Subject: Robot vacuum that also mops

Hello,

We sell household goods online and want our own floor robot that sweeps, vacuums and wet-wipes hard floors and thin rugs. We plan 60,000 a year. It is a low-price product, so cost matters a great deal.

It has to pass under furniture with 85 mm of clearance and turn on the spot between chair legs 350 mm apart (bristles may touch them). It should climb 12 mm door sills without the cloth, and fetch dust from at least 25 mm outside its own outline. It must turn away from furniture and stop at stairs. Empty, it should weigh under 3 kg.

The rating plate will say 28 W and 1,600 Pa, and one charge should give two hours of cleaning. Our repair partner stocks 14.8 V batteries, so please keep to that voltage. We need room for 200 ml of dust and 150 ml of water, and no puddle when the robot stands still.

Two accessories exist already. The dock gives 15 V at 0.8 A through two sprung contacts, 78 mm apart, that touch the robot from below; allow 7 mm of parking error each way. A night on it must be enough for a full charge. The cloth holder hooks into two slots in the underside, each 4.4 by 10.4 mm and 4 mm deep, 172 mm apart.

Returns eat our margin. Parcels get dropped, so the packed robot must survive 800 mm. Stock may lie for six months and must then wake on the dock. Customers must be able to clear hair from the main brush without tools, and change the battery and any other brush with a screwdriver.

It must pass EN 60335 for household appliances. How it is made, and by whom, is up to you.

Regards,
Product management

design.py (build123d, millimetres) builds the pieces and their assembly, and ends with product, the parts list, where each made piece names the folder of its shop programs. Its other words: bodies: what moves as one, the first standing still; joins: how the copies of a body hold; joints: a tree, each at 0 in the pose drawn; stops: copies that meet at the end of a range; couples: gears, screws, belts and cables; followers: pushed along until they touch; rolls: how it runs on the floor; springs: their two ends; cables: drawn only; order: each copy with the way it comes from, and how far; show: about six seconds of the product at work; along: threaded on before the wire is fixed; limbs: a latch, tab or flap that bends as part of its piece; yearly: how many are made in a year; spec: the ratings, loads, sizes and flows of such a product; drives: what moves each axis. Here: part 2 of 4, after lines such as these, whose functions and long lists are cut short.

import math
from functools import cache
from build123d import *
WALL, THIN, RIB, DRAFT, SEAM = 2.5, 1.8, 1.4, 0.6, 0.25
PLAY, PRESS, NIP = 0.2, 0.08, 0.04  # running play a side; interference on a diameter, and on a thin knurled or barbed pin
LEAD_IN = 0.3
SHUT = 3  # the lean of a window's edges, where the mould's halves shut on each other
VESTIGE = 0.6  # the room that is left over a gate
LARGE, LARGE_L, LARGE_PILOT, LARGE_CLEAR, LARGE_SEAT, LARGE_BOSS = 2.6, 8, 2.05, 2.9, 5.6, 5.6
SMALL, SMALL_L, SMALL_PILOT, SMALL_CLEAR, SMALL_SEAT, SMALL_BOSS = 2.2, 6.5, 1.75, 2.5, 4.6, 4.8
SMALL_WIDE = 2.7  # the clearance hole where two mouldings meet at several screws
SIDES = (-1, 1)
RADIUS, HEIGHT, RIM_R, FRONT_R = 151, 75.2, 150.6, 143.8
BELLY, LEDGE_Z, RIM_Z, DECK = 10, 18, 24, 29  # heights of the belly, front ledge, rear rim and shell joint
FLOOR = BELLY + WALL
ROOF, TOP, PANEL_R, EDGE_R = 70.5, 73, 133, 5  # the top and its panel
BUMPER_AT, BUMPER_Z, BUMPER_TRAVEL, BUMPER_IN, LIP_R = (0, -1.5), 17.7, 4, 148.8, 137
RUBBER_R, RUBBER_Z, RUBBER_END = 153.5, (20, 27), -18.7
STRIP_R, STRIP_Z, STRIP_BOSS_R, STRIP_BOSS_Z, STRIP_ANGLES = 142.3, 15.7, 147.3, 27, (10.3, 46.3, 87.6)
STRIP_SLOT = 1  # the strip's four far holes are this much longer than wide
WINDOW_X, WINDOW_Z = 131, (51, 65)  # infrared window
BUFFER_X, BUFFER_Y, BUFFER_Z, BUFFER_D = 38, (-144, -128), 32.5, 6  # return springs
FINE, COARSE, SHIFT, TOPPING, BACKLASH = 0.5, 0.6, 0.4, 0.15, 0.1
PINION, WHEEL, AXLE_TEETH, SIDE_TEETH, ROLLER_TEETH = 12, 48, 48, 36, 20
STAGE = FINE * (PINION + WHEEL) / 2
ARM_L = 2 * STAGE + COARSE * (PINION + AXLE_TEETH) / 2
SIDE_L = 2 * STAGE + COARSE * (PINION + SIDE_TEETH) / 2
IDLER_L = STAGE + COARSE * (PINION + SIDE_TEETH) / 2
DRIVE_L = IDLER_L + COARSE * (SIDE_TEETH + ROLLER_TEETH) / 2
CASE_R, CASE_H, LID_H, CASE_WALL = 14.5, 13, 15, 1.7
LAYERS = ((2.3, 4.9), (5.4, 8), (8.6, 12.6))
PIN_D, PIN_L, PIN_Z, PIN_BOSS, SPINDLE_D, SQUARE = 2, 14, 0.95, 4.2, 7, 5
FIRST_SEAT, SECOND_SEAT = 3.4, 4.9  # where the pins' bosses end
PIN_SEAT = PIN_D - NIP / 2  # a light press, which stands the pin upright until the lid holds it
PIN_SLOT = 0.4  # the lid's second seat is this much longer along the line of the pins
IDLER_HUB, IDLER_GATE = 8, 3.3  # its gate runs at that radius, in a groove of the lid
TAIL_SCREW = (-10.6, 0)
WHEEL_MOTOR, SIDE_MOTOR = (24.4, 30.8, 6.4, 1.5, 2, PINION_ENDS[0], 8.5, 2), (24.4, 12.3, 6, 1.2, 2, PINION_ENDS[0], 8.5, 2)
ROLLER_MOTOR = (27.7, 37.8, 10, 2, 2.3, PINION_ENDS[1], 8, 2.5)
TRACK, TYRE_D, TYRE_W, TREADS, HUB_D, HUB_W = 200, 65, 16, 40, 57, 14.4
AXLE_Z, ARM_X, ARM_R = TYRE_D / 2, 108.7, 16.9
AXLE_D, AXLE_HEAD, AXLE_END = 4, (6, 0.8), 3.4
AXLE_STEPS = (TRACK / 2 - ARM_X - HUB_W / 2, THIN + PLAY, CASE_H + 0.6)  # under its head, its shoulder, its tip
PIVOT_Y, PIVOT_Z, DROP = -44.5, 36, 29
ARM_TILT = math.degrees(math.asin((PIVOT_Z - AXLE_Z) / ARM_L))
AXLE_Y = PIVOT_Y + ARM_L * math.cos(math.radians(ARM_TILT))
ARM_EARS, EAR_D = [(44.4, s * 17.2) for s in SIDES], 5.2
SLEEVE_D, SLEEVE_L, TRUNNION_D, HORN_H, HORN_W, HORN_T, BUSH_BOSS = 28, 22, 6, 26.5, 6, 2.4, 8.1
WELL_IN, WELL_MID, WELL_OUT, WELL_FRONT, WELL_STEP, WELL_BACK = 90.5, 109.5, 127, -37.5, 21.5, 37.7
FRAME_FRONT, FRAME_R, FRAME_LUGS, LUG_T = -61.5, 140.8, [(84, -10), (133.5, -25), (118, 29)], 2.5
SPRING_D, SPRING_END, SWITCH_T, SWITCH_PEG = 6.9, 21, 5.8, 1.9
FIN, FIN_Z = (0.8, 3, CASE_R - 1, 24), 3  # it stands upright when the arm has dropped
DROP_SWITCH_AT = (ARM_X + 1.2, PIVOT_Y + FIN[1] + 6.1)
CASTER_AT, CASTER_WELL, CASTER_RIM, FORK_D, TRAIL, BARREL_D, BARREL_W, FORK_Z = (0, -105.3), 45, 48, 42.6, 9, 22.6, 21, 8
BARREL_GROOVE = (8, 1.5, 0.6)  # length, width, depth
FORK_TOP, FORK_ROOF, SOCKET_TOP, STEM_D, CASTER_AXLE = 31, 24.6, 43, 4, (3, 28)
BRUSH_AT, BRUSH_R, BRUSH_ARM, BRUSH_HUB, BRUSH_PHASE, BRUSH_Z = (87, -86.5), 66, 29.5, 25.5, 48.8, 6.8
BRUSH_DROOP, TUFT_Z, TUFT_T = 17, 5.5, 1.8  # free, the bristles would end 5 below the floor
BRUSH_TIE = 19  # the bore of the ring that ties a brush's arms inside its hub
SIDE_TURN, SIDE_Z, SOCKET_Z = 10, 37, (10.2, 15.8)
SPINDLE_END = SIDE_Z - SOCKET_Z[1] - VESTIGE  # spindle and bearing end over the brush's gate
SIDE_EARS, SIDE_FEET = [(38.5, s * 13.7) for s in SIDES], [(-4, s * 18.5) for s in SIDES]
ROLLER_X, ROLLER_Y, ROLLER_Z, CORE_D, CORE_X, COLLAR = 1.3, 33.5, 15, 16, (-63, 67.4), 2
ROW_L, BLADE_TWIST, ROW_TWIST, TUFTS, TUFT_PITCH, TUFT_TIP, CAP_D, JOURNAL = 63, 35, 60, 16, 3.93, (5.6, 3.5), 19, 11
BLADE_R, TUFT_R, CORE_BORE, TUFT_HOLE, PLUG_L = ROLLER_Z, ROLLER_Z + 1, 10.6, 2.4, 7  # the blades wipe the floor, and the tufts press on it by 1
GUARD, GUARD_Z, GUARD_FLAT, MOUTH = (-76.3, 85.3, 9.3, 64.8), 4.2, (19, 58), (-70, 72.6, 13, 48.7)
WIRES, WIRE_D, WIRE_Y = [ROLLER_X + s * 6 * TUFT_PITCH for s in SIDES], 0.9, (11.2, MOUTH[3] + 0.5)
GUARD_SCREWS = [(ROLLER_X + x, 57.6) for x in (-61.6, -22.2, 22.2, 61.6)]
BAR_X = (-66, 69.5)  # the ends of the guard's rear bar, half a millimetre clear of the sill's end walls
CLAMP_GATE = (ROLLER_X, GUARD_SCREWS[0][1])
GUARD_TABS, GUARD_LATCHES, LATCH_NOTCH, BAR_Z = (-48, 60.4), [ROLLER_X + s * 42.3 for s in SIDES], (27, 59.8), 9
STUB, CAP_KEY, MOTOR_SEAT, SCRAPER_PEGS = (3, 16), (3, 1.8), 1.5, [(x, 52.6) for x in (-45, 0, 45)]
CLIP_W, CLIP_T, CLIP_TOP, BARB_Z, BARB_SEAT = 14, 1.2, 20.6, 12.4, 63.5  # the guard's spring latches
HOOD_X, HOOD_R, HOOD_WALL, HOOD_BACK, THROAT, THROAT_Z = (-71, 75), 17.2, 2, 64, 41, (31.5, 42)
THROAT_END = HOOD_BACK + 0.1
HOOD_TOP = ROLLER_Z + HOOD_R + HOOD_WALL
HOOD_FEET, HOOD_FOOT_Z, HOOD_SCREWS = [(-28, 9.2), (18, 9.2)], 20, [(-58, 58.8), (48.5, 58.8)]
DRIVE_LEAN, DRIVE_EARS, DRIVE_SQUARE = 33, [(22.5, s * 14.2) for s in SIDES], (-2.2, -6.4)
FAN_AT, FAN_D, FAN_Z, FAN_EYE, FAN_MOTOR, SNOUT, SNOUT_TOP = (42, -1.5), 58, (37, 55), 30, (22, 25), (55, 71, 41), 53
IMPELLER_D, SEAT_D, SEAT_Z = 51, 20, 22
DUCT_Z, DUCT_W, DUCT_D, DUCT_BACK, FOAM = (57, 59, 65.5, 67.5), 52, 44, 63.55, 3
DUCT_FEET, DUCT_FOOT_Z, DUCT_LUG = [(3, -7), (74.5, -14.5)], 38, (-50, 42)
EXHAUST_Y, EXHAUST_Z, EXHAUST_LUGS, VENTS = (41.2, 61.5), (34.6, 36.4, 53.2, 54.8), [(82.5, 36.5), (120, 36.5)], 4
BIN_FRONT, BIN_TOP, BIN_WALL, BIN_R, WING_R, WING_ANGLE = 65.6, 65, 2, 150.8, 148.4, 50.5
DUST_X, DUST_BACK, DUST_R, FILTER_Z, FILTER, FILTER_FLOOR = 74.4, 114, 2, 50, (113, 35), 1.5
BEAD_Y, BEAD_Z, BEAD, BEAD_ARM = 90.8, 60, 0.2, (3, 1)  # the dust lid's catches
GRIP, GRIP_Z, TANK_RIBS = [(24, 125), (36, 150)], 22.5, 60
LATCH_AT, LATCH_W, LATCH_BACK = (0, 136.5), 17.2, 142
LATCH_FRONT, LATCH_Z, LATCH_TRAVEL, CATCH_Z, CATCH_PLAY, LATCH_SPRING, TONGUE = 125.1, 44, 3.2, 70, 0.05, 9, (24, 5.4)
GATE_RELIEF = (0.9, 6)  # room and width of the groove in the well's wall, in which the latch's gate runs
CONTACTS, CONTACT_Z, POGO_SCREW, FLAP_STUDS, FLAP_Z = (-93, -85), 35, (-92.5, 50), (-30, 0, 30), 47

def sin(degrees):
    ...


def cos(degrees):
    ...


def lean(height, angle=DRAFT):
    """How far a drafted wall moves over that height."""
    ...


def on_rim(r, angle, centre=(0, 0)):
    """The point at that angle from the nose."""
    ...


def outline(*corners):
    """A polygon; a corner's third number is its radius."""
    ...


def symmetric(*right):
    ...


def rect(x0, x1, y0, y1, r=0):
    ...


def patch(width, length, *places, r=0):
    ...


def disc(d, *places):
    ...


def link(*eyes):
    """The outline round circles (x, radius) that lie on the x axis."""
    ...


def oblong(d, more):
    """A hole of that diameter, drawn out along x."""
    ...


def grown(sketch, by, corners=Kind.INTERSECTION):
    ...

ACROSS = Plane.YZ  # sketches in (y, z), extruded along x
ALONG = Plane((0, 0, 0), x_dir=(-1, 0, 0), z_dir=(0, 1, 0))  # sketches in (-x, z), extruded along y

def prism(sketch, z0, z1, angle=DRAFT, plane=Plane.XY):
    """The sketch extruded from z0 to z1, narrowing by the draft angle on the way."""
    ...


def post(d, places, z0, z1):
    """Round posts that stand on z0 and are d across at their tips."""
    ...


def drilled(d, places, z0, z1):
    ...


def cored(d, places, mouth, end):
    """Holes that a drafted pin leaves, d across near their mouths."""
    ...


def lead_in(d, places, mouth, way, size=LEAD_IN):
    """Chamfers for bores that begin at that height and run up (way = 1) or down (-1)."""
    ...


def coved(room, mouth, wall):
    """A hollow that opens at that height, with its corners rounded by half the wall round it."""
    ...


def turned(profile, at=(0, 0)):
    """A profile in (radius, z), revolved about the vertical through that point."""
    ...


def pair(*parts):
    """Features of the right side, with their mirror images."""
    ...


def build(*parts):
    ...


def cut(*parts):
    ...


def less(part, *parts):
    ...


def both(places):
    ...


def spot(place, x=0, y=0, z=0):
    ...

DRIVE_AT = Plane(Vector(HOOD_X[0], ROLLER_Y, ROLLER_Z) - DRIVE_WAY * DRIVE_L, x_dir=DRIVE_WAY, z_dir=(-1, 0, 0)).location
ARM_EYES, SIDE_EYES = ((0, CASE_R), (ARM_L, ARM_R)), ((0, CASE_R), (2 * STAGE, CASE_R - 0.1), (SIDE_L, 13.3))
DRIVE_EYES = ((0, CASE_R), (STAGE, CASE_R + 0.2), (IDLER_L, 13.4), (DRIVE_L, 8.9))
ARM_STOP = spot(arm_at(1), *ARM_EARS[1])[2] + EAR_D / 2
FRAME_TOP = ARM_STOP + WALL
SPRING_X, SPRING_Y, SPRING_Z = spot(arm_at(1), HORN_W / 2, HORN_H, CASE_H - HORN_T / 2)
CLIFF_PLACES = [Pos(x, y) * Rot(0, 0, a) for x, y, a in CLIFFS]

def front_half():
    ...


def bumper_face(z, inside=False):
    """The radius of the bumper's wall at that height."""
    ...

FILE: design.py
def make_bumper_window():
    z0, z1 = WINDOW_Z
    pane = [(bumper_face(z0, True) - 0.5, z0 + 0.05), (bumper_face(z0), z0 + 0.25), (bumper_face(z1), z1 - 0.25), (bumper_face(z1, True) - 0.5, z1 - 0.05)]
    flange = [(bumper_face(z, True) - t, z) for z, t in ((z0 - 2, 1.1), (z0 - 2, 0.03), (z1 + 2, 0.03), (z1 + 2, 1.1))]
    between = lambda x: prism(symmetric((x - 3, -170), (x + 0.3, -60)), 0, HEIGHT, 0)
    with BuildPart() as window:
        build(turned(pane, BUMPER_AT) & between(WINDOW_X - 0.2), turned(flange, BUMPER_AT) & between(WINDOW_X + 2.5))
    return window.part


def make_bumper_rubber():
    z0, z1 = RUBBER_Z
    with BuildPart() as rubber:
        build(turned([(bumper_face(z0), z0), (RUBBER_R, z0, 1.5), (RUBBER_R, z1, 1.5), (bumper_face(z1), z1)], BUMPER_AT) & prism(rect(-160, 160, -170, RUBBER_END), 0, DECK, 0))
    return rubber.part


def make_bumper_strip():
    """The two screws at the nose locate it; the others pass slots that point at the nose, and take up the shrinkage of strip and bumper."""
    outer, nose = bumper_face(BUMPER_Z), both([on_rim(STRIP_BOSS_R, STRIP_ANGLES[0], BUMPER_AT)])
    slots = [Pos(*on_rim(STRIP_BOSS_R, s * a, BUMPER_AT)) * Rot(0, 0, s * a / 2) for s in SIDES for a in STRIP_ANGLES[1:]]
    with BuildPart() as strip:
        build(turned([(135, STRIP_Z - 0.5), (STRIP_BOSS_R - 0.7, STRIP_Z - 0.5), (outer, BUMPER_Z - 0.9), (outer, BUMPER_Z), (135, BUMPER_Z)], BUMPER_AT) & prism(front_half(), 0, DECK, 0))
        cut(drilled(2 * STRIP_R, [(0, 0)], 0, DECK), pair(prism(rect(56.5, 160, -170, 10), 0, STRIP_Z, 0)),
            prism(symmetric((22.5, -137), (16.5, -146.7, 5)), 0, DECK, 0), *[at * prism(symmetric((20, 0), (15.5, -8.6, 4)), 0, DECK, 0) for at in CLIFF_PLACES[1:]],
            drilled(SMALL_SEAT, nose, 0, BUMPER_Z - 1.1), drilled(SMALL_WIDE, nose, 0, DECK),
            *[at * prism(oblong(d, STRIP_SLOT), 0, top, 0) for at in slots for d, top in ((SMALL_SEAT, BUMPER_Z - 1.1), (SMALL_CLEAR, DECK))])
    return strip.part


# Gears and their cases
# Acetal meshes with nylon throughout, and each box gets 0.3 g of lithium grease on teeth and pins before its lid goes on.

@cache
def teeth(module, count, shift, gap_first=False):
    """An involute wheel of 20 degrees, with a tooth (or a gap) on +x. Pinions are topped, so that their tips aren't pointed."""
    pitch = module * count / 2
    base, tip, root = pitch * cos(20), pitch + module * (1 + shift - TOPPING * (shift > 0)), pitch - module * (1.25 - shift)
    involute = lambda a: math.tan(a) - a
    half = (math.pi * module / 2 + 2 * shift * module * math.tan(math.radians(20)) - BACKLASH / 2) / (2 * pitch) + involute(math.radians(20))
    flank = [(r, math.degrees(half - involute(math.acos(min(base / r, 1))))) for r in (root, (root + tip) / 2, tip)]
    at = lambda r, a: (r * cos(a), r * sin(a))
    step, edges = 360 / count, []
    for k in range(count):
        mid = step * (k + 0.5 * gap_first)
        rise, fall = [at(r, mid - a) for r, a in flank], [at(r, mid + a) for r, a in flank[::-1]]
        edges += [Edge.make_three_point_arc(*rise), Edge.make_line(rise[-1], fall[0]), Edge.make_three_point_arc(*fall), Edge.make_line(fall[-1], at(root, mid + step - flank[0][1]))]
    return Sketch([Face(Wire(edges))])


def motor_pinion(motor, layer):
    shaft, end = motor[4:6]
    with BuildPart() as pinion:
        build(prism(teeth(FINE, PINION, SHIFT), layer[0] - PLAY, end, 0))
        cut(drilled(shaft - NIP, [(0, 0)], 0, CASE_H), lead_in(shaft - NIP, [(0, 0)], layer[0] - PLAY, 1))
    return pinion.part


def make_motor_pinion():
    return motor_pinion(WHEEL_MOTOR, LAYERS[0])


def make_roller_pinion():
    return motor_pinion(ROLLER_MOTOR, LAYERS[1])


def cluster_gear(layer, module, seat, top):
    """It rests on its pin's boss, which ends at seat: by a hub, or in a counterbore."""
    foot = seat + PLAY
    with BuildPart() as gear:
        build(prism(teeth(FINE, WHEEL, -SHIFT, True), *layer, 0), prism(teeth(module, PINION, SHIFT), layer[1], top, 0))
        if foot < layer[0]:
            build(drilled(PIN_BOSS + 0.6, [(0, 0)], layer[0], foot))
        else:
            cut(drilled(PIN_BOSS + 0.6, [(0, 0)], layer[0], foot))
        cut(drilled(PIN_D + PLAY, [(0, 0)], 0, LID_H), lead_in(PIN_D + PLAY, [(0, 0)], foot, 1))
    return gear.part


def make_first_gear():
    return cluster_gear(LAYERS[0], FINE, FIRST_SEAT, LAYERS[1][1] + PLAY)


def make_second_gear():
    return cluster_gear(LAYERS[1], COARSE, SECOND_SEAT, CASE_H - PLAY)


def webbed_gear(count, hub, gap_first):
    """A coarse wheel in the last layer, thinned between hub and rim."""
    z0, z1 = LAYERS[2]
    build(prism(teeth(COARSE, count, -SHIFT, gap_first), z0, z1, 0))
    web = disc(COARSE * (count - 3.3) - 3.6) - disc(hub)
    cut(prism(web, z0 + 0.9, z0 - 1, 0), prism(web, z1 - 0.9, z1 + 1, 0))


def make_axle_gear():
    with BuildPart() as gear:
        webbed_gear(AXLE_TEETH, 8, True)
        build(post(7.6, [(0, 0)], LAYERS[2][0] + 1, AXLE_STEPS[1]))
        cut(drilled(AXLE_END - NIP, [(0, 0)], 0, LID_H), lead_in(AXLE_END - NIP, [(0, 0)], AXLE_STEPS[1], 1, 0.15))
    return gear.part


def make_idler_gear():
    with BuildPart() as gear:
        webbed_gear(SIDE_TEETH, IDLER_HUB, True)
        build(drilled(3.9, [(0, 0)], LAYERS[2][0], SECOND_SEAT + PLAY), drilled(IDLER_HUB, [(0, 0)], LAYERS[2][1], CASE_H - PLAY))
        cut(drilled(PIN_D + PLAY, [(0, 0)], 0, LID_H), lead_in(PIN_D + PLAY, [(0, 0)], SECOND_SEAT + PLAY, 1))
    return gear.part


def make_brush_gear():
    shoulder, end = SPINDLE_END, SIDE_Z - SOCKET_Z[0]
    with BuildPart() as gear:
        webbed_gear(SIDE_TEETH, SPINDLE_D + 2, True)
        build(drilled(SPINDLE_D + 2, [(0, 0)], LAYERS[2][1], CASE_H - PLAY), prism(disc(SPINDLE_D), CASE_H - PLAY, shoulder), prism(patch(SQUARE, SQUARE, r=0.8), shoulder, end))
        cut(cored(SMALL_PILOT, [(0, 0)], end, end - 7.5), cored(3.4, [(0, 0)], LAYERS[2][0], end - 9.3))
    return gear.part


def make_roller_gear():
    root, tip = DRIVE_SQUARE
    with BuildPart() as gear:
        build(prism(teeth(COARSE, ROLLER_TEETH, SHIFT), *LAYERS[2], 0), drilled(SPINDLE_D, [(0, 0)], LAYERS[2][1], CASE_H - PLAY), prism(disc(SPINDLE_D), LAYERS[2][0], root), prism(patch(SQUARE, SQUARE, r=0.8), root, tip))
        cut(prism(disc(3.6), CASE_H, -1), drilled(2, [(0, 0)], 0, tip + 1.5))
    return gear.part


def case_outline(eyes, ears):
    return link(*eyes) + disc(EAR_D, *ears)


def gear_case(eyes, ears, motor, pins):
    """The cup of a gearbox: the motor's seat, a boss that each pin is pressed into (x, height), and bosses for the lid's screws."""
    _, _, boss, _, _, _, pitch, thread = motor
    build(prism(case_outline(eyes, ears), CASE_H, 0))
    cut(coved(prism(link(*[(x, r - CASE_WALL) for x, r in eyes]), CASE_H, THIN), CASE_H, CASE_WALL))
    build(prism(disc(EAR_D - 0.6, *ears, TAIL_SCREW), THIN - 0.5, CASE_H), *[drilled(PIN_BOSS, [(x, 0)], 1, top) for x, top in pins])
    cut(drilled(boss + 0.1, [(0, 0)], -1, 3), drilled(thread + 0.25, [(0, s * pitch) for s in SIDES], -1, 3), drilled(PIN_SEAT, [(x, 0) for x, _ in pins], PIN_Z, CASE_H),
        *[lead_in(PIN_SEAT, [(x, 0)], top, -1) for x, top in pins], cored(SMALL_PILOT, [*ears, TAIL_SCREW], CASE_H, CASE_H - 7))


def gear_lid(eyes, ears, pins, more=None):
    """The lid of a gearbox, with a spigot for the cup's rim, and a funnel and a blind seat for each pin (x, where its boss ends).

    The first seat is round. The second is a slot, which bears the teeth's force across the line of the pins and lets their distance scatter.
    """
    (x1, end1), (x2, end2) = pins
    seat, floor = PIN_D + 0.04, PIN_Z + PIN_L + 0.05
    plan, inside = case_outline(eyes, ears), lambda by: link(*[(x, r - CASE_WALL - by) for x, r in eyes])
    build(prism(plan + more if more else plan, CASE_H, LID_H), *[post(PIN_BOSS, [(x, 0)], CASE_H + 1, end) for x, end in pins if end < CASE_H], drilled(4.4, [(x, 0) for x, _ in pins], LID_H, LID_H + 1),
          prism((inside(0.1) - inside(1.4)) & rect(TAIL_SCREW[0] + 3, STAGE + 4, -20, 20), CASE_H, CASE_H - 1.2, 10))
    cut(drilled(seat, [(x1, 0)], 0, floor), lead_in(seat, [(x1, 0)], end1, 1, 0.5), prism(Pos(x2, 0) * oblong(seat, PIN_SLOT), 0, floor, 0), prism(Pos(x2, 0) * oblong(seat + 1, PIN_SLOT), end2, end2 + 0.6, 45),
        drilled(SMALL_WIDE, [*ears, TAIL_SCREW], CASE_H - 1, LID_H + 1))


CASE_PINS = [(STAGE, FIRST_SEAT), (2 * STAGE, SECOND_SEAT)]
LID_PINS = [(STAGE, LAYERS[1][1] + 2 * PLAY), (2 * STAGE, CASE_H)]


# Wheel modules

@cache
def make_right_arm():
    """The gearbox is the arm: it swings on the sleeve round its motor, its horn takes the spring, and its fin trips the switch at the end of the drop."""
    axle, seat = [(ARM_L, 0)], 8 - PRESS
    with BuildPart() as arm:
        gear_case(ARM_EYES, ARM_EARS, WHEEL_MOTOR, CASE_PINS)
        build(prism(disc(SLEEVE_D + 0.2) - disc(WHEEL_MOTOR[0] + 0.1), 0, -SLEEVE_L, 0.9), post(12, axle, 0, -BUSH_BOSS),
              prism(rect(-CASE_R - 1.3, 0.8 - SLEEVE_D / 2, -1.1, 1.1), CASE_H, WELL_IN + PLAY - ARM_X), prism(Rot(0, 0, ARM_TILT + DROP) * rect(*FIN), CASE_H, FIN_Z),
              prism(outline((-HORN_W / 2, CASE_R - 1), (HORN_W / 2 + 3, CASE_R - 1), (HORN_W / 2, HORN_H - 4), (HORN_W / 2, HORN_H + 4, 2), (-HORN_W / 2, HORN_H + 4, 2)), CASE_H - HORN_T, CASE_H, 0))
        cut(drilled(6, axle, -BUSH_BOSS, THIN), cored(seat, axle, -BUSH_BOSS, 4 - BUSH_BOSS), cored(seat, axle, THIN, THIN - 4), lead_in(seat, axle, -BUSH_BOSS, 1), lead_in(seat, axle, THIN, -1),
            drilled(2.4, [(0, HORN_H)], 0, LID_H))
    return arm.part


def make_left_arm():
    with BuildPart() as arm:
        add(mirror(make_right_arm(), Plane.XZ, mode=Mode.PRIVATE))
    return arm.part


def make_arm_lid():
    shoulder = WELL_OUT - ARM_X - PLAY
    with BuildPart() as lid:
        gear_lid(ARM_EYES, ARM_EARS, LID_PINS)
        build(drilled(TRUNNION_D + 2, [(0, 0)], LID_H, shoulder), drilled(TRUNNION_D, [(0, 0)], shoulder, shoulder + 2.8))
        cut(prism(disc(3.6), CASE_H, shoulder + 1.2), drilled(AXLE_D + 4.4, [(ARM_L, 0)], CASE_H, CASE_H + 0.8))  # room for the axle's tip and its gear's gate
    return lid.part


def axle_profile():
    (head, thick), (start, shoulder, tip), r = AXLE_HEAD, AXLE_STEPS, AXLE_END / 2
    return [(0, start - thick), (head / 2, start - thick), (head / 2, start), (AXLE_D / 2, start), (AXLE_D / 2, shoulder), (r, shoulder), (r, tip - LEAD_IN), (r - LEAD_IN, tip), (0, tip)]


def make_axle():
    """Knurled under its head for the hub, and beyond its shoulder for the gear; that end is thinner, so that its knurl passes the bushes."""
    with BuildPart() as axle:
        build(turned(axle_profile()))
    return axle.part


@cache
def make_wheel_hub():
    half, r = HUB_W / 2, HUB_D / 2
    with BuildPart() as hub:
        build(turned([(0, -half), (r + 1.01, -half), (r + 0.99, 1.2 - half), (r + 0.15, 1.2 - half, 0.6), (r, half), (r - THIN, half),
                      (r - THIN - 0.15, THIN - half, THIN / 2), (4.6, THIN - half, THIN / 2), (4.5, 0.3), (0, 0.3)]))
        with PolarLocations(0, 6):
            build(prism(rect(4, r - 1, -0.65, 0.65), 1 - half, -0.4))
        with PolarLocations(0, 3, 30):  # keys for the tyre
            build(prism(rect(r - 0.5, r + 0.9, -1, 1), 1 - half, half))
        cut(*[cored(AXLE_D - PRESS, [(0, 0)], z, (0.3 - half) / 2) for z in (-half, 0.3)], lead_in(AXLE_D - PRESS, [(0, 0)], -half, 1))
    return hub.part


def make_tyre():
    """Moulded onto its hub."""
    half, r, bore = TYRE_W / 2, TYRE_D / 2, HUB_D / 2 - 0.5
    with BuildPart() as tyre:
        build(turned([(bore, -half), (r - 0.25, -half), (r, -0.9), (r - 0.8, -0.5), (r - 0.8, 0.5), (r, 0.9), (r - 0.25, half), (bore, half)]))
        for side in SIDES:
            with PolarLocations(0, TREADS, 180 / TREADS * (side + 2) / 2):
                cut(prism(rect(r - 0.8, r + 1, -0.6, 0.6), side * 0.4, side * (half + 1), 0))
        cut(make_wheel_hub())
    return tyre.part


def frame_solid(wall):
    """The wheel frame's outside (wall = WALL) or the room in it (0)."""
    x0, x1, x2, drop = WELL_IN - wall, WELL_MID + wall, WELL_OUT + wall, 0 if wall else 1
    plan = outline((x0, FRAME_FRONT - wall), (x2, FRAME_FRONT - wall), (x2, WELL_STEP + wall), (x1, WELL_STEP + wall), (x1, WELL_BACK + wall), (x0, WELL_BACK + wall)) & disc(2 * (FRAME_R - WALL + wall))
    hood = prism(rect(x0, x1, FRAME_FRONT, WELL_BACK + wall), DECK - drop, TOP) & prism(disc(TYRE_D + 3.4 + 2 * wall, (AXLE_Y, AXLE_Z)), 80, 120, 0, ACROSS)
    return prism(plan, DECK - drop, ARM_STOP + wall) + hood


def saddles():
    """The arches that the arm's sleeve and trunnion swing in."""
    arch = lambda d: Pos(PIVOT_Y, PIVOT_Z) * (disc(d) + symmetric((d / 2 + lean(PIVOT_Z - DECK + 1, SHUT), DECK - 1 - PIVOT_Z), (d / 2 - 0.001, 0)))
    return prism(arch(SLEEVE_D), 80, WELL_IN + 1, 0, ACROSS), prism(arch(TRUNNION_D + 2 * PLAY), WELL_OUT - 1, WELL_OUT + 4, 0, ACROSS)


@cache
def make_right_wheel_frame():
    x, y = DROP_SWITCH_AT
    with BuildPart() as frame:
        build(frame_solid(WALL), prism(disc(7, *FRAME_LUGS) + [rect(a, b, y - 3.5, y + 3.5) for (a, b), (_, y) in zip(((FRAME_LUGS[0][0], WELL_IN), (WELL_OUT, FRAME_LUGS[1][0])), FRAME_LUGS)]
                                       + rect(FRAME_LUGS[2][0] - 3.5, FRAME_LUGS[2][0] + 3.5, WELL_STEP, FRAME_LUGS[2][1]), DECK, DECK + LUG_T, 0))
        build(prism(rect(SPRING_X - 5.6, SPRING_X + 5.6, SPRING_END - 9, SPRING_END + THIN) - rect(SPRING_X - 4, SPRING_X + 4, 0, SPRING_END - 0.06), FRAME_TOP - 1, SPRING_Z + 3),
              drilled(SWITCH_PEG, [(x + s * 3.25, y) for s in SIDES], FRAME_TOP - 1, FRAME_TOP + 5),
              prism(rect(WELL_IN - 1.9, WELL_IN + 0.6, FRAME_FRONT, PIVOT_Y + 27), FRAME_TOP - 1, FRAME_TOP + 5))
        slots = rect(SPRING_X - 4, SPRING_X + 4, PIVOT_Y, -6) + rect(ARM_X + FIN_Z - 0.5, SPRING_X + 4, PIVOT_Y - 12.5, PIVOT_Y + FIN[1] + 0.5)  # for horn and spring, and for the fin
        cut(coved(frame_solid(0), DECK - 1, WALL), *saddles(), prism(slots, ARM_STOP, FRAME_TOP + 1, 0), drilled(LARGE_CLEAR, FRAME_LUGS, DECK - 1, DECK + 3),
            prism(patch(1.4, 5, (SPRING_X, SPRING_END + 1)), SPRING_Z + 4, SPRING_Z - 0.5))
    return frame.part


def make_left_wheel_frame():
    with BuildPart() as frame:
        add(mirror(make_right_wheel_frame(), Plane.YZ, mode=Mode.PRIVATE))
    return frame.part


def coil(d, wire, length):
    with BuildPart() as spring:
        build(prism(disc(d) - disc(d - 2 * wire), 0, length, 0))
    return spring.part


# outside, wire, fitted length, free length, active coils
SPRINGS = {"Wheel spring": (SPRING_D, 0.8, round(SPRING_END - SPRING_Y - 0.3, 1), 45, 42), "Bumper spring": (BUFFER_D, 0.4, BUFFER_Y[1] - BUFFER_Y[0], 21, 10),
           "Latch spring": (LATCH_SPRING, 0.6, LATCH_Z - 2 * BIN_WALL - GRIP_Z, 24, 6)}


def make_wheel_spring():
    return coil(*SPRINGS["Wheel spring"][:3])


def make_bumper_spring():
    return coil(*SPRINGS["Bumper spring"][:3])


def make_latch_spring():
    return coil(*SPRINGS["Latch spring"][:3])

# Caster

def make_caster_fork():
    d, length = CASTER_AXLE
    axle_z, ball = BARREL_D / 2, 42
    dome = lambda r: Pos(0, TRAIL + 2, FORK_Z + 38.4) * Rot(0, 90, 0) * Rot(0, 0, 90) * Sphere(r, mode=Mode.PRIVATE)
    pocket = patch(BARREL_W + 1.4, 30, (0, TRAIL)) & disc(44, (0, TRAIL + 22 - BARREL_D / 2 - 1.2))  # open behind
    block = grown(pocket, THIN) + patch(length + 4.4, d + 4.4, (0, TRAIL))
    with BuildPart() as fork:
        build(prism(disc(FORK_D + 0.2), FORK_TOP, FORK_Z) & dome(ball))
        bowl = (prism(disc(FORK_D - 3.4), FORK_TOP, FORK_Z + THIN) & dome(ball - THIN)).solid()
        bowl = bowl.fillet(3, bowl.faces().sort_by(Axis.Z)[0].edges())
        cut(less(coved(bowl, FORK_TOP, THIN), prism(block, FORK_Z, FORK_ROOF + THIN), post(8.4, [(0, 0)], FORK_ROOF, FORK_TOP), prism(patch(1.4, 20, (0, -12)), FORK_Z, FORK_TOP - 2)))
        slot = disc(d + 0.02, (TRAIL, axle_z)) + symmetric((d / 2 + 0.3, FORK_Z - 1 - axle_z), (d / 2 - 0.2, -0.9), (d / 2 - 0.2, 0)).moved(Pos(TRAIL, axle_z))
        cut(coved(prism(pocket, FORK_Z - 1, FORK_ROOF), FORK_Z - 1, THIN), prism(slot, -length / 2 - PLAY, length / 2 + PLAY, 0, ACROSS), drilled(STEM_D - PRESS, [(0, 0)], FORK_Z, FORK_TOP + 1))
    return fork.part


def make_caster_roller():
    half, r, (length, width, depth) = BARREL_W / 2, BARREL_D / 2, BARREL_GROOVE
    with BuildPart() as roller:
        with BuildSketch() as profile:
            with BuildLine():
                ThreePointArc((r - 3.2, -half), (r, 0), (r - 3.2, half))
                Polyline((r - 3.2, half), (0, half), (0, -half), (r - 3.2, -half))
            make_face()
        build(turned(profile.sketch))
        # Three grooves in the tread from each end
        tread = less(turned(profile.sketch), turned(Pos(-depth, 0) * profile.sketch & rect(0, r, -half, half)))
        cut(*[tread & prism(Rot(0, 0, 120 * k + 30 * side) * rect(0, r + 1, -width / 2, width / 2), side * half, side * (half - length), 0) for side in SIDES for k in range(3)])
        cut(*[prism(disc(2 * r - 8.6) - disc(6.2), side * half, side * 1) for side in SIDES], *[cored(CASTER_AXLE[0] + 0.34, [(0, 0)], side * half, 0) for side in SIDES])
    return roller.part


STEM_L, STEM_GROOVE = SOCKET_TOP + 2.2 - FORK_ROOF, (3.2, SOCKET_TOP + 0.1 - FORK_ROOF, SOCKET_TOP + 0.75 - FORK_ROOF)
STEM_HEAD = (6.4, 1.3)


def make_caster_stem():
    (d, z0, z1), r = STEM_GROOVE, STEM_D / 2
    with BuildPart() as stem:
        build(turned([(0, -STEM_HEAD[1]), (STEM_HEAD[0] / 2, -STEM_HEAD[1]), (STEM_HEAD[0] / 2, 0), (r, 0), (r, z0), (d / 2, z0), (d / 2, z1), (r, z1), (r, STEM_L - 0.3), (r - 0.3, STEM_L), (0, STEM_L)]))
    return stem.part


# Side brushes

def make_side_gear_case():
    with BuildPart() as case:
        gear_case(SIDE_EYES, SIDE_EARS, SIDE_MOTOR, CASE_PINS)
        # The brush gear's hub bears on this collar, which is open toward the second gear; the hub's gate runs outside it
        build(prism(disc(6, (SIDE_L, 0)) - disc(3, (SIDE_L, 0)) - rect(0, SIDE_L - 1, -5, 5), 1, LAYERS[2][0] - PLAY))
    return case.part


def make_side_gear_lid():
    with BuildPart() as lid:
        gear_lid(SIDE_EYES, SIDE_EARS, LID_PINS, disc(6.4, *SIDE_FEET) + rect(SIDE_FEET[0][0] - 3.2, SIDE_FEET[0][0] + 3.2, SIDE_FEET[0][1], SIDE_FEET[1][1]))
        build(post(10.6, [(SIDE_L, 0)], LID_H, SPINDLE_END))
        cut(prism(disc(SPINDLE_D + 0.3, (SIDE_L, 0)), CASE_H, SIDE_Z), drilled(SMALL_CLEAR, SIDE_FEET, CASE_H - 1, LID_H + 1))
    return lid.part


TUFT_AT = [Rot(0, 0, 120 * k) * Pos(BRUSH_ARM, 0, TUFT_Z) * Rot(0, BRUSH_DROOP, 0) for k in range(3)]


def make_bristle_tuft(bent=True):
    """It leaves its arm straight, and the floor bends it up until its end lies flat."""
    half, reach = TUFT_T / 2, BRUSH_R - BRUSH_ARM
    r = (TUFT_Z - half) / (1 - cos(BRUSH_DROOP))
    flat = reach - r * sin(BRUSH_DROOP)
    free = r * math.radians(BRUSH_DROOP) + flat
    on = lambda side, angle, more=0: ((r - side * half) * sin(angle) + more * cos(angle), r - (r - side * half) * cos(angle) + more * sin(angle))
    with BuildSketch() as bow:
        with BuildLine():
            for side in SIDES:
                ThreePointArc(on(side, 0), on(side, BRUSH_DROOP / 2), on(side, BRUSH_DROOP))
            Polyline(on(-1, 0), on(-1, 0, -7), on(1, 0, -7), on(1, 0))
            Polyline(on(-1, BRUSH_DROOP), on(-1, BRUSH_DROOP, flat), on(1, BRUSH_DROOP, flat), on(1, BRUSH_DROOP))
        make_face()
    plan = outline((-7, -1.5), (0, -1.5), (0, -2), (free, -3.1), (free, 3.1), (0, 2), (0, 1.5), (-7, 1.5))
    with BuildPart() as tuft:
        build(prism(plan, -10, 10, 0) & prism(bow.sketch, -4, 4, 0, Plane.XZ) if bent else prism(plan, -half, half, 0))
    return tuft.part


def brush_hollow():
    r, (floor, top) = BRUSH_HUB / 2, SOCKET_Z
    return turned([(r - 1.7, top), (r - 1.8, BRUSH_Z + THIN, 5.2), (4.9, BRUSH_Z + THIN), (4.8, floor + 1), (4.2, floor + 1), (4.1, top)])


def brush_notches():
    """In the hub's wall, for the roots of the arms."""
    r, (floor, top) = BRUSH_HUB / 2, SOCKET_Z
    return [Rot(0, 0, 120 * k) * prism(symmetric((2.5, floor - 1), (2.9, top - 0.8)), r - 6, r + 1, 0, ACROSS) for k in range(3)]


def make_side_brush():
    """The hard hub, which takes the spindle's square and the screw."""
    r, (floor, top) = BRUSH_HUB / 2, SOCKET_Z
    with BuildPart() as brush:
        build(turned([(0, BRUSH_Z), (r - 0.1, BRUSH_Z, 7), (r, top - 0.8), (4, top - 0.8), (4, top), (0, top)]))
        cut(brush_hollow(), *brush_notches(), prism(Rot(0, 0, SIDE_TURN - BRUSH_PHASE) * patch(SQUARE + 0.2, SQUARE + 0.2, r=0.8), top, floor), drilled(7, [(0, 0)], BRUSH_Z - 1, floor - 1.4), drilled(SMALL_CLEAR, [(0, 0)], BRUSH_Z, top))
    return brush.part


def make_brush_arms():
    """Three arms of 70 Shore A, which fold aside at a sill. They are moulded onto hub and tufts in one piece with the ring that ties them."""
    floor, top = SOCKET_Z
    bore = prism(disc(BRUSH_TIE), top, BRUSH_Z)
    ring = less(brush_hollow() & prism(disc(BRUSH_HUB), BRUSH_Z, top - 0.8), bore)
    with BuildPart() as arms:
        build(*[less(at * prism(symmetric((2.5, 0), (2.4, 1.8)) + symmetric((2.4, -1.8), (2.5, 0)), -22.5, 0, 0, ACROSS), at * make_bristle_tuft()) for at in TUFT_AT])
        build(*[notch & prism(disc(BRUSH_HUB + 0.6), floor - 1, top) for notch in brush_notches()], ring)
        cut(prism(disc(2 * BRUSH_R) - disc(2 * BRUSH_ARM), TUFT_Z, top, 0), bore)
    return arms.part


# Roller

def along_roller(x):
    return x - ROLLER_X


def winding(z, twist):
    return Pos(0, 0, z) * Rot(0, 0, twist / 2 - twist * abs(z) / ROW_L)


def twisted(section, twist=BLADE_TWIST):
    """The section swept along the roller, turning one way to the middle and back again."""
    stations = [ROW_L * k / 4 for k in range(-4, 5)]
    return Solid.make_loft([(winding(z, twist) * section.face()).outer_wire() for z in stations], ruled=True)


CORE_Z = [along_roller(x) for x in CORE_X]
CAP_FACE, DRIVE_FACE = CORE_Z[1] + COLLAR + 1, along_roller(HOOD_X[0] + HOOD_WALL + 0.4)
# Three rows of tufts, parted where the guard's wires cross; mirrored tufts follow each other
TUFT_STATIONS = [z + 0.55 * math.copysign(abs(z - along_roller(WIRES[1])) < TUFT_PITCH, z - along_roller(WIRES[1])) for z in (TUFT_PITCH * (k + 0.5) for k in range(TUFTS))]
TUFT_PLACES = [Rot(0, 0, 120 * k) * winding(s * z, ROW_TWIST) * Rot(0, 90, 0) for k in range(3) for z in TUFT_STATIONS for s in SIDES]


def make_roller_core(holes=True):
    """A tube, cored from both ends, and drilled for the tufts once its blades are on."""
    z0, z1 = CORE_Z
    with BuildPart() as core:
        build(drilled(CORE_D, [(0, 0)], z0, z1))
        for end, way in ((z0, 1), (z1, -1)):
            cut(prism(disc(CORE_BORE), end, (z0 + z1) / 2), lead_in(CORE_BORE, [(0, 0)], end, way))
        cut(prism(patch(CORE_D + 2, CAP_KEY[0] + PLAY), z0 - 1, z0 + CAP_KEY[1] + PLAY, 0))
        if holes:
            cut(*[at * drilled(TUFT_HOLE, [(0, 0)], CORE_BORE / 2 - 1.2, CORE_D / 2) for at in TUFT_PLACES])
    return core.part


def make_roller_blade():
    """Three blades, moulded onto the core in one piece with the two rings that tie them round it."""
    r, wires = CORE_D / 2, [along_roller(x) for x in WIRES]
    blade = twisted(outline((r - 1, -1.6), (r + 0.6, -2.4), (r + 1.4, -0.8), (BLADE_R, -0.5), (BLADE_R, 0.5), (r + 1.4, 0.8), (r + 0.6, 2.4), (r - 1, 1.6)))
    with BuildPart() as blades:
        build(*[Rot(0, 0, 60 + 120 * k) * blade for k in range(3)], *[drilled(CORE_D + 2, [(0, 0)], z - 1, z + 1) for z in wires])
        cut(drilled(CORE_D, [(0, 0)], -70, 70), *[prism(disc(40) - disc(CORE_D + 3.6), z - 1.5, z + 1.5, 0) for z in wires])
    return blades.part


def make_roller_tuft():
    """Folded round a staple that is driven into the core's hole; it spreads toward its tip, and is trimmed to TUFT_R."""
    r, root = CORE_D / 2, TUFT_HOLE + NIP
    with BuildPart() as tuft:
        with BuildSketch(Plane.XY.offset(r + 0.2)):
            Circle(root / 2)
        with BuildSketch(Plane.XY.offset(TUFT_R)):
            Ellipse(TUFT_TIP[1] / 2, TUFT_TIP[0] / 2)
        loft(ruled=True)
        build(drilled(root, [(0, 0)], CORE_BORE / 2 + 0.1, r + 0.2))
        add(prism(disc(2 * (ROLLER_Z + PLAY)), -TUFT_PITCH, TUFT_PITCH, 0, ACROSS), mode=Mode.INTERSECT)
    return tuft.part


def core_plug(end, way):
    """The spigot that is pressed into that end of the core."""
    return prism(disc(CORE_BORE + PRESS), end, end + way * PLUG_L)


def make_drive_cap():
    """Its socket is flared, so that the roller tilts out when the guard is off."""
    face, neck, depth = DRIVE_FACE, CORE_Z[0], 4.7
    with BuildPart() as cap:
        build(drilled(CAP_D, [(0, 0)], face, face + 2), core_plug(neck, 1), prism(disc(CORE_D - 1.4), face + 2, neck),
              prism(Rot(0, 0, -DRIVE_LEAN) * patch(CORE_D - 0.6, CAP_KEY[0]), face + 2, neck + CAP_KEY[1]))  # keys for the core's notches
        cut(prism(patch(SQUARE + 1, SQUARE + 1, r=1), face, face + depth, 5), prism(disc(CORE_D - 4) - disc(CORE_D - 6.4), face, neck - 1.8), prism(disc(CORE_BORE - 3), neck + PLUG_L, face + depth + 1.6))
    return cap.part


def make_end_plug():
    """It shuts the core's other end and carries the stub; the nubs on its collar keep hair off the bearing."""
    end, face = CORE_Z[1], CORE_Z[1] + COLLAR
    with BuildPart() as plug:
        build(drilled(CORE_D, [(0, 0)], end, face), core_plug(end, -1), post(6, [(0, 0)], end, face - STUB[1] + 4.6))
        with PolarLocations(0, 3, 60 - BLADE_TWIST / 2 + 15):
            build(prism(rect(CORE_D / 2 - 1, CORE_D / 2 + 1.8, -0.9, 0.9), end + 0.4, face, 0))
        cut(prism(disc(CORE_BORE - 2.4) - disc(6.2), end - PLUG_L, end), drilled(STUB[0] - NIP, [(0, 0)], face, face - STUB[1] + 5.8), lead_in(STUB[0] - NIP, [(0, 0)], face, -1))
    return plug.part


def make_roller_stub():
    """Knurled where it sits in the end plug."""
    return dowel(*STUB)


def make_bearing_cap():
    face = CAP_FACE
    with BuildPart() as cap:
        build(drilled(CAP_D, [(0, 0)], face, face + 2), prism(patch(JOURNAL, JOURNAL, r=2.5), face + 2, face + 6.2))
        cut(drilled(6 - PRESS, [(0, 0)], face, face + 4), lead_in(6 - PRESS, [(0, 0)], face, 1), drilled(4, [(0, 0)], face, face + 5))
    return cap.part


FELT_WASHER = (CORE_D - 1, 3.2, 1)


def make_felt_washer():
    with BuildPart() as washer:
        build(prism(disc(FELT_WASHER[0]) - disc(FELT_WASHER[1]), 0, FELT_WASHER[2], 0))
    return washer.part


def make_roller_gear_case():
    with BuildPart() as case:
        gear_case(DRIVE_EYES, DRIVE_EARS, ROLLER_MOTOR, [(x, SECOND_SEAT) for x in (STAGE, IDLER_L)])
        build(post(10.2, [(DRIVE_L, 0)], 1, LAYERS[2][0] - PLAY))
        cut(prism(disc(SPINDLE_D + 0.3, (DRIVE_L, 0)), LAYERS[2][0], -1), cored(SMALL_PILOT, DRIVE_EARS, 0, 5.3), drilled(5.4, [(0, s * ROLLER_MOTOR[6]) for s in SIDES], MOTOR_SEAT, THIN))
    return case.part


def make_roller_gear_lid():
    with BuildPart() as lid:
        gear_lid(DRIVE_EYES, DRIVE_EARS, [(x, CASE_H) for x in (STAGE, IDLER_L)])
        cut(prism(disc(2 * IDLER_GATE + 1.6, (IDLER_L, 0)) - disc(2 * IDLER_GATE - 1.6, (IDLER_L, 0)), CASE_H, CASE_H + VESTIGE, 0))
    return lid.part


DRIVE_SCREWS = [spot(DRIVE_AT, *ear) for ear in DRIVE_EARS]


def hood_solid(wall):
    """The hood's outside (wall = HOOD_WALL) or the room in it (0): an arch over the roller, and the throat that rises behind it."""
    r, low, back = HOOD_R + wall, FLOOR if wall else FLOOR - 1, HOOD_BACK - HOOD_WALL + wall
    x0, x1 = HOOD_X[0] + HOOD_WALL - 1.3 * wall, HOOD_X[1] - WALL + 1.15 * wall
    arch = outline((ROLLER_Y - r - 0.1, low), (ROLLER_Y - r + 0.1, ROLLER_Z + r, r - 1), (70, ROLLER_Z + r), (70, low))
    throat = outline((ROLLER_Y, DECK), (ROLLER_Y, ROLLER_Z + r), (54 - wall / 4, THROAT_Z[1] + wall), (70, THROAT_Z[1] + wall), (70, DECK))
    half, end = THROAT + wall + lean(THROAT_Z[0] - DECK + 5, SHUT), prism(rect(-60, 60, 0, THROAT_END + HOOD_WALL - wall), low, 50, DRAFT if wall else SHUT)
    body = (prism(arch, -80, 80, 0, ACROSS) & prism(rect(x0, x1, 0, back), low, 50)).solid()
    if not wall:
        body = body.fillet(HOOD_WALL / 2, [e for e in body.edges() if e.length < 100 and e.center().Z > low + 0.1])  # at its end walls
    return body + (prism(throat, -80, 80, 0, ACROSS) & prism(rect(-half, half, 0, 80), DECK, 50, SHUT) & end)


def hood_notches():
    """All that is open from below: for the sill, the roller's ends, the chassis's posts and the guard's tabs."""
    x0, x1 = HOOD_X
    return [prism(rect(x0 - 2, x1 + 2, HOOD_BACK - HOOD_WALL - 1.3, 70), FLOOR - 1, DECK + 0.1, SHUT), prism(rect(x0 - 1, x0 + 3, ROLLER_Y - 4.2, ROLLER_Y + 4.2), FLOOR - 1, ROLLER_Z + 4.2),
            prism(rect(x1 - 4, x1 + 1.5, ROLLER_Y - JOURNAL / 2 - 0.4, ROLLER_Y + JOURNAL / 2 + 0.4), FLOOR - 1, ROLLER_Z + JOURNAL / 2, SHUT),
            prism(disc(LARGE_BOSS + 0.6, *HOOD_FEET), FLOOR - 1, HOOD_FOOT_Z), prism(patch(14.3, 8, *[(x, 14) for x in GUARD_TABS]), FLOOR - 1, FLOOR + 3, SHUT)]


def make_roller_hood():
    (_, y0, z0), (_, y1, z1) = sorted(DRIVE_SCREWS, key=lambda p: p[1])
    x0, x1 = HOOD_X
    plate = outline((y0 - 4.2, FLOOR), (y0 - 4, z0 + 3.6), (y0 + 3, z0 + 3.6), (y1 - 4, z1 + 3.6), (y1 + 4, z1 + 3.6), (y1 + 12, DECK), (y1 + 12, FLOOR))
    with BuildPart() as hood:
        build(hood_solid(HOOD_WALL), prism(plate, x0 - 1, x0 + 3, 0, ACROSS) & prism(rect(x0 - 1, x0 + HOOD_WALL + 0.01, 0, 60), FLOOR, 50),
              prism(disc(10.2, *HOOD_FEET), FLOOR, HOOD_FOOT_Z + HOOD_WALL), post(LARGE_BOSS, [DUCT_LUG], HOOD_TOP - 1, DUCT_Z[0]))
        cut(hood_solid(0), prism(rect(x0 - 5, x0, 0, 70), 0, 60, 0), *hood_notches(),
            drilled(LARGE_CLEAR, HOOD_FEET, FLOOR, HOOD_FOOT_Z + 3), drilled(LARGE_CLEAR, HOOD_SCREWS, DECK, HOOD_TOP + 1), cored(LARGE_PILOT, [DUCT_LUG], DUCT_Z[0], DUCT_Z[0] - 10),
            prism(disc(SMALL_CLEAR, (y0, z0), (y1, z1)), x0 - 1, x0 + 2.5, 0, ACROSS))
    return hood.part


def guard_profile(lift=0):
    (front, back), (y0, y1) = GUARD[2:], GUARD_FLAT
    return outline((front, BELLY + lift), (front, BELLY - 1.8 + lift), (y0, GUARD_Z + lift), (y1, GUARD_Z + lift), (back, BELLY - 1.8 + lift), (back, BELLY + lift))


def latch_notches():
    return patch(LATCH_NOTCH[0], 12, *[(x, LATCH_NOTCH[1] + 6) for x in GUARD_LATCHES])


def guard_hollow():
    x0, x1 = GUARD[:2]
    return prism(guard_profile(1.6), x0 - 1, x1, 0, ACROSS) & (prism(rect(x0 + 1.6, x1 - 1.6, 15, 61), BELLY + 1, 0) + prism(rect(x0 - 0.9, x0 + 3, 18, 45), BELLY + 1, 0, SHUT))


def guard_mouth():
    """The suction opening, the seat of scraper and clamp with a recess for the clamp's gate, and the notches at the latches."""
    m0, m1, m2, m3 = MOUTH
    return [prism(rect(m0, m1, m2, m3 + 1.1), 0, BELLY + 3), prism(rect(m0, m1, m3, 55), 0, BAR_Z), prism(rect(m0, m1, 54, 62), 0, BAR_Z - 1),
            drilled(3.2, [CLAMP_GATE], BAR_Z - 2, BAR_Z - 1 + VESTIGE), prism(latch_notches(), 0, BAR_Z + 3)]


def guard_clip():
    """A latch's section: it rises from the rear bar, turns over, and comes down to a tab. Pushing the tab forward draws the barb."""
    root, back, slant = LATCH_NOTCH[1] + 0.12, BARB_SEAT - PLAY, lean(CLIP_TOP - BAR_Z)
    return outline((root - CLIP_T, BAR_Z + 1), (root - CLIP_T + slant, CLIP_TOP, 1.6), (back - 1.3, CLIP_TOP, 1.6), (back - 0.2, BARB_Z + 2.9), (back + 0.9, BARB_Z + 0.6), (back + 0.9, BARB_Z), (back, BARB_Z),
                   (back - slant / 2, BAR_Z - 1), (back - CLIP_T + slant / 2, BAR_Z - 1), (back - CLIP_T, BARB_Z), (root + 1.15, CLIP_TOP - CLIP_T, 0.4), (root + slant, CLIP_TOP - CLIP_T, 0.4), (root, BAR_Z + 1))


def across_clip(section, x):
    return prism(section, x - CLIP_W, x + CLIP_W, 0, ACROSS) & prism(patch(CLIP_W + 0.1, 40, (x, LATCH_NOTCH[1])), BAR_Z - 1, CLIP_TOP + 1, SHUT)


def barb_slot(x):
    """It parts a latch's barb in two, over the rib of its tab."""
    section = symmetric((0.9, BAR_Z), (0.9 + lean(CLIP_TOP - BAR_Z, SHUT), CLIP_TOP))
    return prism(Pos(-x, 0) * section, BARB_SEAT - PLAY - 0.1, GUARD[3] + 7, 0, ALONG)


def wire_grooves(y0, y1, z0, z1):
    return prism(patch(WIRE_D + 0.3, y1 - y0, *[(x, (y0 + y1) / 2) for x in WIRES]), z0, z1, 0)


def make_roller_guard():
    x0, x1, y0, y1 = GUARD
    m0, m1, m2, m3 = MOUTH
    tab = BARB_SEAT - PLAY - CLIP_T
    with BuildPart() as guard:
        build(prism(guard_profile(), x0, x1, 0, ACROSS) & prism(rect(x0, x1, y0 - 1, y1 + 1, 2), BELLY, 0))
        cut(guard_hollow())
        # The rear bar lies higher, over the scraper and its clamp
        build(prism(rect(m0 - 1.8, m1 + 1.8, m3 + 1.1, 62.4), GUARD_Z + 1, BELLY) & prism(guard_profile(), x0, x1, 0, ACROSS), prism(rect(*BAR_X, m3 + 1.1, 62.4), BAR_Z, BAR_Z + 2, 0), post(SMALL_BOSS, GUARD_SCREWS, BAR_Z, BAR_Z + 6))
        cut(*guard_mouth())
        build(prism(rect(m1 + 0.2, m1 + 2.2, ROLLER_Y - 8, ROLLER_Y + 8), GUARD_Z + 1, ROLLER_Z - JOURNAL / 2 - 0.05), prism(patch(2, 24, (x0 + 3.2, 32), (x1 - 6, 32), r=0.9), GUARD_Z + 0.5, GUARD_Z - 0.5, 0),
              prism(patch(3, 3, *[(x, WIRE_Y[0]) for x in WIRES]), BELLY - 1, GUARD_Z + 0.6), drilled(2, SCRAPER_PEGS, BAR_Z, BAR_Z - 0.9))
        # Two tabs hook over the floor in front, two latches snap into the bay's wall behind
        for x in GUARD_TABS:
            build(prism(outline((12.3, BELLY - 1), (14, BELLY - 1), (13.9, FLOOR + 1.8), (5.5, FLOOR + 1.8), (5.5, FLOOR + 0.1), (12.3, FLOOR + 0.1)), x - 6.6, x + 6.6, 0, ACROSS))
        for x in GUARD_LATCHES:
            build(less(across_clip(guard_clip(), x), barb_slot(x)),
                  prism(rect(x - 10, x + 10, tab + 0.05, y1 - 0.4) - rect(x - CLIP_W / 2, x + CLIP_W / 2, tab + CLIP_T - 0.05, y1), BAR_Z, GUARD_Z + 2),
                  prism(patch(1.2, 1.4, (x, y1 - 1.1)), BAR_Z, GUARD_Z + 2))
        cut(cored(SMALL_PILOT, GUARD_SCREWS, BAR_Z - 1.5, BAR_Z + 4.8), drilled(WIRE_D + 0.15, [(x, WIRE_Y[0]) for x in WIRES], 0, BELLY), wire_grooves(WIRE_Y[0] - 0.6, m2 + 1, WIRE_TIP_Z - 0.7, BELLY))
    return guard.part


def make_scraper():
    """Its lip reaches the floor behind the roller."""
    m0, m1, _, m3 = MOUTH
    with BuildPart() as scraper:
        build(prism(outline((m3, BAR_Z), (m3 + 0.1, 0), (m3 + 0.8, 0), (m3 + 1.2, BAR_Z - 1), (54.7, BAR_Z - 1), (54.7, BAR_Z)), m0 + 0.3, m1 - 0.3, 0, ACROSS))
        cut(wire_grooves(m3 - 1, m3 + 2, 0, BAR_Z - 1), drilled(2.1, SCRAPER_PEGS, 0, BELLY))
    return scraper.part


def make_scraper_clamp():
    m0, m1, _, m3 = MOUTH
    with BuildPart() as clamp:
        build(prism(guard_profile(), m0, m1, 0, ACROSS) & prism(rect(m0 + 0.3, m1 - 0.3, m3 + 1.4, 61.7), BAR_Z - 1, 0))
        cut(prism(Pos(0, -PLAY) * latch_notches(), 0, BELLY), drilled(SMALL_SEAT, GUARD_SCREWS, 0, GUARD_Z + 2.2), drilled(SMALL_CLEAR, GUARD_SCREWS, 0, BELLY),
            wire_grooves(m3, WIRE_Y[1] + WIRE_FOOT + 0.5, WIRE_FOOT_Z - 0.5, BAR_Z))
    return clamp.part


WIRE_Z, WIRE_BEND = GUARD_Z - WIRE_D / 2 - 0.05, 1
WIRE_TIP, WIRE_TIP_Z, WIRE_FOOT, WIRE_FOOT_Z = 2.2, BELLY - 0.8, 4.6, BAR_Z - 1.5
WIRE_LEG = WIRE_TIP_Z + WIRE_TIP - (2 - math.pi / 2) * WIRE_BEND


def make_guard_wire(folded=True):
    """Its foot lies on top of the scraper's clamp; its tip passes through the front bar and is folded over."""
    y0, y1 = WIRE_Y
    tip = [(0, y0, WIRE_TIP_Z), (0, y0 + WIRE_TIP, WIRE_TIP_Z)] if folded else [(0, y0, WIRE_LEG)]
    with BuildPart() as wire:
        with BuildLine() as path:
            FilletPolyline((0, y1 + WIRE_FOOT, WIRE_FOOT_Z), (0, y1, WIRE_FOOT_Z), (0, y1, WIRE_Z), (0, y0, WIRE_Z), *tip, radius=WIRE_BEND)
        with BuildSketch(Plane((0, y1 + WIRE_FOOT, WIRE_FOOT_Z), z_dir=(0, 1, 0))):
            Circle(WIRE_D / 2)
        sweep(path=path.line)
    return wire.part


# Air path

def make_fan_mount():
    d, z = FAN_MOTOR
    with BuildPart() as mount:
        build(turned([(4, SEAT_Z - 3), (SEAT_D / 2 - 1.9, SEAT_Z - 3), (SEAT_D / 2 - 1.9, SEAT_Z), (d / 2 + 1.8, SEAT_Z), (d / 2 + 1.8, z + 7), (d / 2 - 0.05, z + 7), (d / 2 - 0.05, z), (4, z)]))
    return mount.part


def duct_outline(less_by=0):
    """The suction duct in plan: its sides run from the container's outlet to touch the round over the fan."""
    (x, y), r, w = FAN_AT, DUCT_D / 2 - less_by, DUCT_W - less_by
    back = DUCT_BACK + (2 if less_by else 0)
    left, right = (-w, 52 + less_by / 2), (w, 46)
    touch = lambda p, side: math.degrees(math.atan2(p[1] - y, p[0] - x) - side * math.acos(r / math.dist(p, FAN_AT)))
    start, end = [(x + r * cos(a), y + r * sin(a)) for a in (touch(right, 1), touch(left, -1))]
    with BuildSketch() as plan:
        with BuildLine():
            Polyline(end, left, (-w, back), (w, back), right, start)
            ThreePointArc(start, (x, y - r), end)
        make_face()
    return plan.sketch


def make_duct_floor():
    z0, z1 = DUCT_Z[:2]
    reach = lambda p, q: Pos(*p) * Rot(0, 0, math.degrees(math.atan2(q[1] - p[1], q[0] - p[0]))) * link((0, 5.5), (math.dist(p, q), 7))
    with BuildPart() as floor:
        build(prism(duct_outline() + [reach(p, q) for p, q in zip([*DUCT_FEET, DUCT_LUG], ((24, 2), (54, -4), (-38, 52)))], z0, z1, 0), prism(disc(10.4, *DUCT_FEET), z0, DUCT_FOOT_Z),
              prism((duct_outline(2.1) - duct_outline(3.3)) & rect(-80, 80, -40, DUCT_BACK - 2), z1, z1 + 1.2, 0))
        cut(drilled(FAN_EYE, [FAN_AT], z0 - 1, z1 + 1), prism(disc(6.8, *DUCT_FEET), z1, DUCT_FOOT_Z + 2), drilled(LARGE_CLEAR, [*DUCT_FEET, DUCT_LUG], DUCT_FOOT_Z - 1, z1 + 1))
    return floor.part


def make_suction_duct():
    _, z0, z1, z2 = DUCT_Z
    with BuildPart() as duct:
        build(prism(duct_outline(), z2, z0))
        cut(coved(prism(duct_outline(2), z0, z1), z0, 2))
        build(prism(patch(1.2, 20, (-10, 50), (22, 50)), z1, z0))
    return duct.part


def exhaust_outline(less_by=0, out=0):
    """The duct in plan, or the room in it, which runs out past its two ends."""
    (x0, x1, y), (y0, y1) = SNOUT, EXHAUST_Y
    w = THIN + 0.3 - less_by
    return outline((x0 - w, y - 5 - out), (x1 + w, y - 5 - out), (x1 + w, y0 + less_by), (150, y0 + less_by), (150, y1 - less_by), (x0 - w, y1 - less_by, 14 - less_by)) & disc(2 * (RIM_R - 3 + out))


def make_exhaust_duct():
    z0, z1, z2, _ = EXHAUST_Z
    with BuildPart() as duct:
        build(prism(exhaust_outline(), z0, z2), prism(disc(7, *EXHAUST_LUGS) + patch(7, 6, *[(x, y + 3) for x, y in EXHAUST_LUGS]), z0, z1, 0))
        cut(coved(prism(exhaust_outline(THIN - 0.1, 2), z2, z1), z2, THIN), drilled(LARGE_CLEAR, EXHAUST_LUGS, z0 - 1, z1 + 1))
    return duct.part


def make_exhaust_lid():
    with BuildPart() as lid:
        build(prism(exhaust_outline(), *EXHAUST_Z[2:], 0), prism(exhaust_outline(THIN + 0.1) & rect(80, 128, 0, 70) - rect(79, 129, EXHAUST_Y[0] + 3.1, EXHAUST_Y[1] - 3.1), EXHAUST_Z[2], EXHAUST_Z[2] - 1.5, 0))
    return lid.part


# Seals of soft polyurethane foam, 4 kPa at 40 %, so that the two press the container on its latch with under 5 N: outline, opening, thickness
SEALS = {"Inlet seal": ((2 * THROAT + 6, THROAT_Z[1] + 3 - DECK), (2 * THROAT, THROAT_Z[1] - 3 - DECK), FOAM), "Outlet seal": ((2 * DUCT_W + 2, DUCT_Z[2] - DUCT_Z[1] + 5.6), (2 * DUCT_W - 4, DUCT_Z[2] - DUCT_Z[1] - 0.4), FOAM)}


def foam_frame(name):
    outer, inner, thick = SEALS[name]
    with BuildPart() as seal:
        build(prism(patch(*outer, r=1) - patch(*inner, r=1), 0, thick, 0))
    return seal.part


def make_inlet_seal():
    return foam_frame("Inlet seal")


def make_outlet_seal():
    return foam_frame("Outlet seal")


FAN_SEAL = (FAN_EYE + 10, FAN_EYE + 1, FOAM)


def make_fan_seal():
    with BuildPart() as seal:
        build(prism(disc(FAN_SEAL[0]) - disc(FAN_SEAL[1]), 0, FAN_SEAL[2], 0))
    return seal.part


# Container

def bin_face(z):
    """Where the container's front wall stands at that height."""
    return BIN_FRONT + lean(BIN_TOP - z)


def latch_outline(more=0):
    return (rect(-LATCH_W - 2.7 - more, LATCH_W + 2.7 + more, LATCH_FRONT - more, 160, 1.5 + more) & disc(2 * (WING_R - 0.3 + more))) + (rect(-LATCH_W - more, LATCH_W + more, LATCH_BACK, 160) & disc(2 * (BIN_R - 0.3 + 8 * more)))


def dust_outline(more=0):
    return rect(-DUST_X - more, DUST_X + more, BIN_FRONT + BIN_WALL - 2 * more, DUST_BACK + more)


def dust_edge(by=0):
    """The dust chamber at its rim, grown all round."""
    return rect(-DUST_X - by, DUST_X + by, BIN_FRONT + BIN_WALL - by, DUST_BACK + by, max(DUST_R + by, 0))


def bin_ports():
    """The dust inlet, and the holes for the flap's studs and the contacts."""
    holes = disc(3, *[(-x, FLAP_Z) for x in FLAP_STUDS]) + disc(2.5 - 0.4 * NIP, *[(-x, CONTACT_Z) for x in CONTACTS]) + rect(1 - THROAT, THROAT - 1, THROAT_Z[0] + 0.5, THROAT_Z[1], 1.5)
    return prism(holes, BIN_FRONT - 2, BIN_FRONT + 3, 0, ALONG)


def bin_notches():
    """All that is open from above through the outer wall: the latch's well with its slot and groove, and the air outlet."""
    return [prism(latch_outline(0.5), BIN_TOP, GRIP_Z + BIN_WALL), prism(rect(-LATCH_W - 0.2, LATCH_W + 0.2, LATCH_BACK, 160), GRIP_Z + BIN_WALL + 1, BELLY),
            prism(patch(2 * GATE_RELIEF[0], GATE_RELIEF[1], (-LATCH_W - 2.7, LATCH_AT[1]), r=0.8), BIN_TOP, LATCH_Z - LATCH_TRAVEL - 2.4),
            prism(rect(2 - DUCT_W, DUCT_W - 2, BIN_FRONT - 2, BIN_FRONT + 4), BIN_TOP, DUCT_Z[1])]


def lid_keepers(more=0):
    """Two tongues of the tank's cover, which reach down recesses in the chamber's walls. The dust lid's beads snap under their ends."""
    return patch(1.4 + 2 * more, BEAD_ARM[0] + 2 + 2 * more, *both([(DUST_X + 0.6, BEAD_Y)]))


def grip_outline():
    return symmetric(*[(x, y, 4) if y < 140 else (x, y) for x, y in GRIP]) & disc(2 * WING_R - 1)
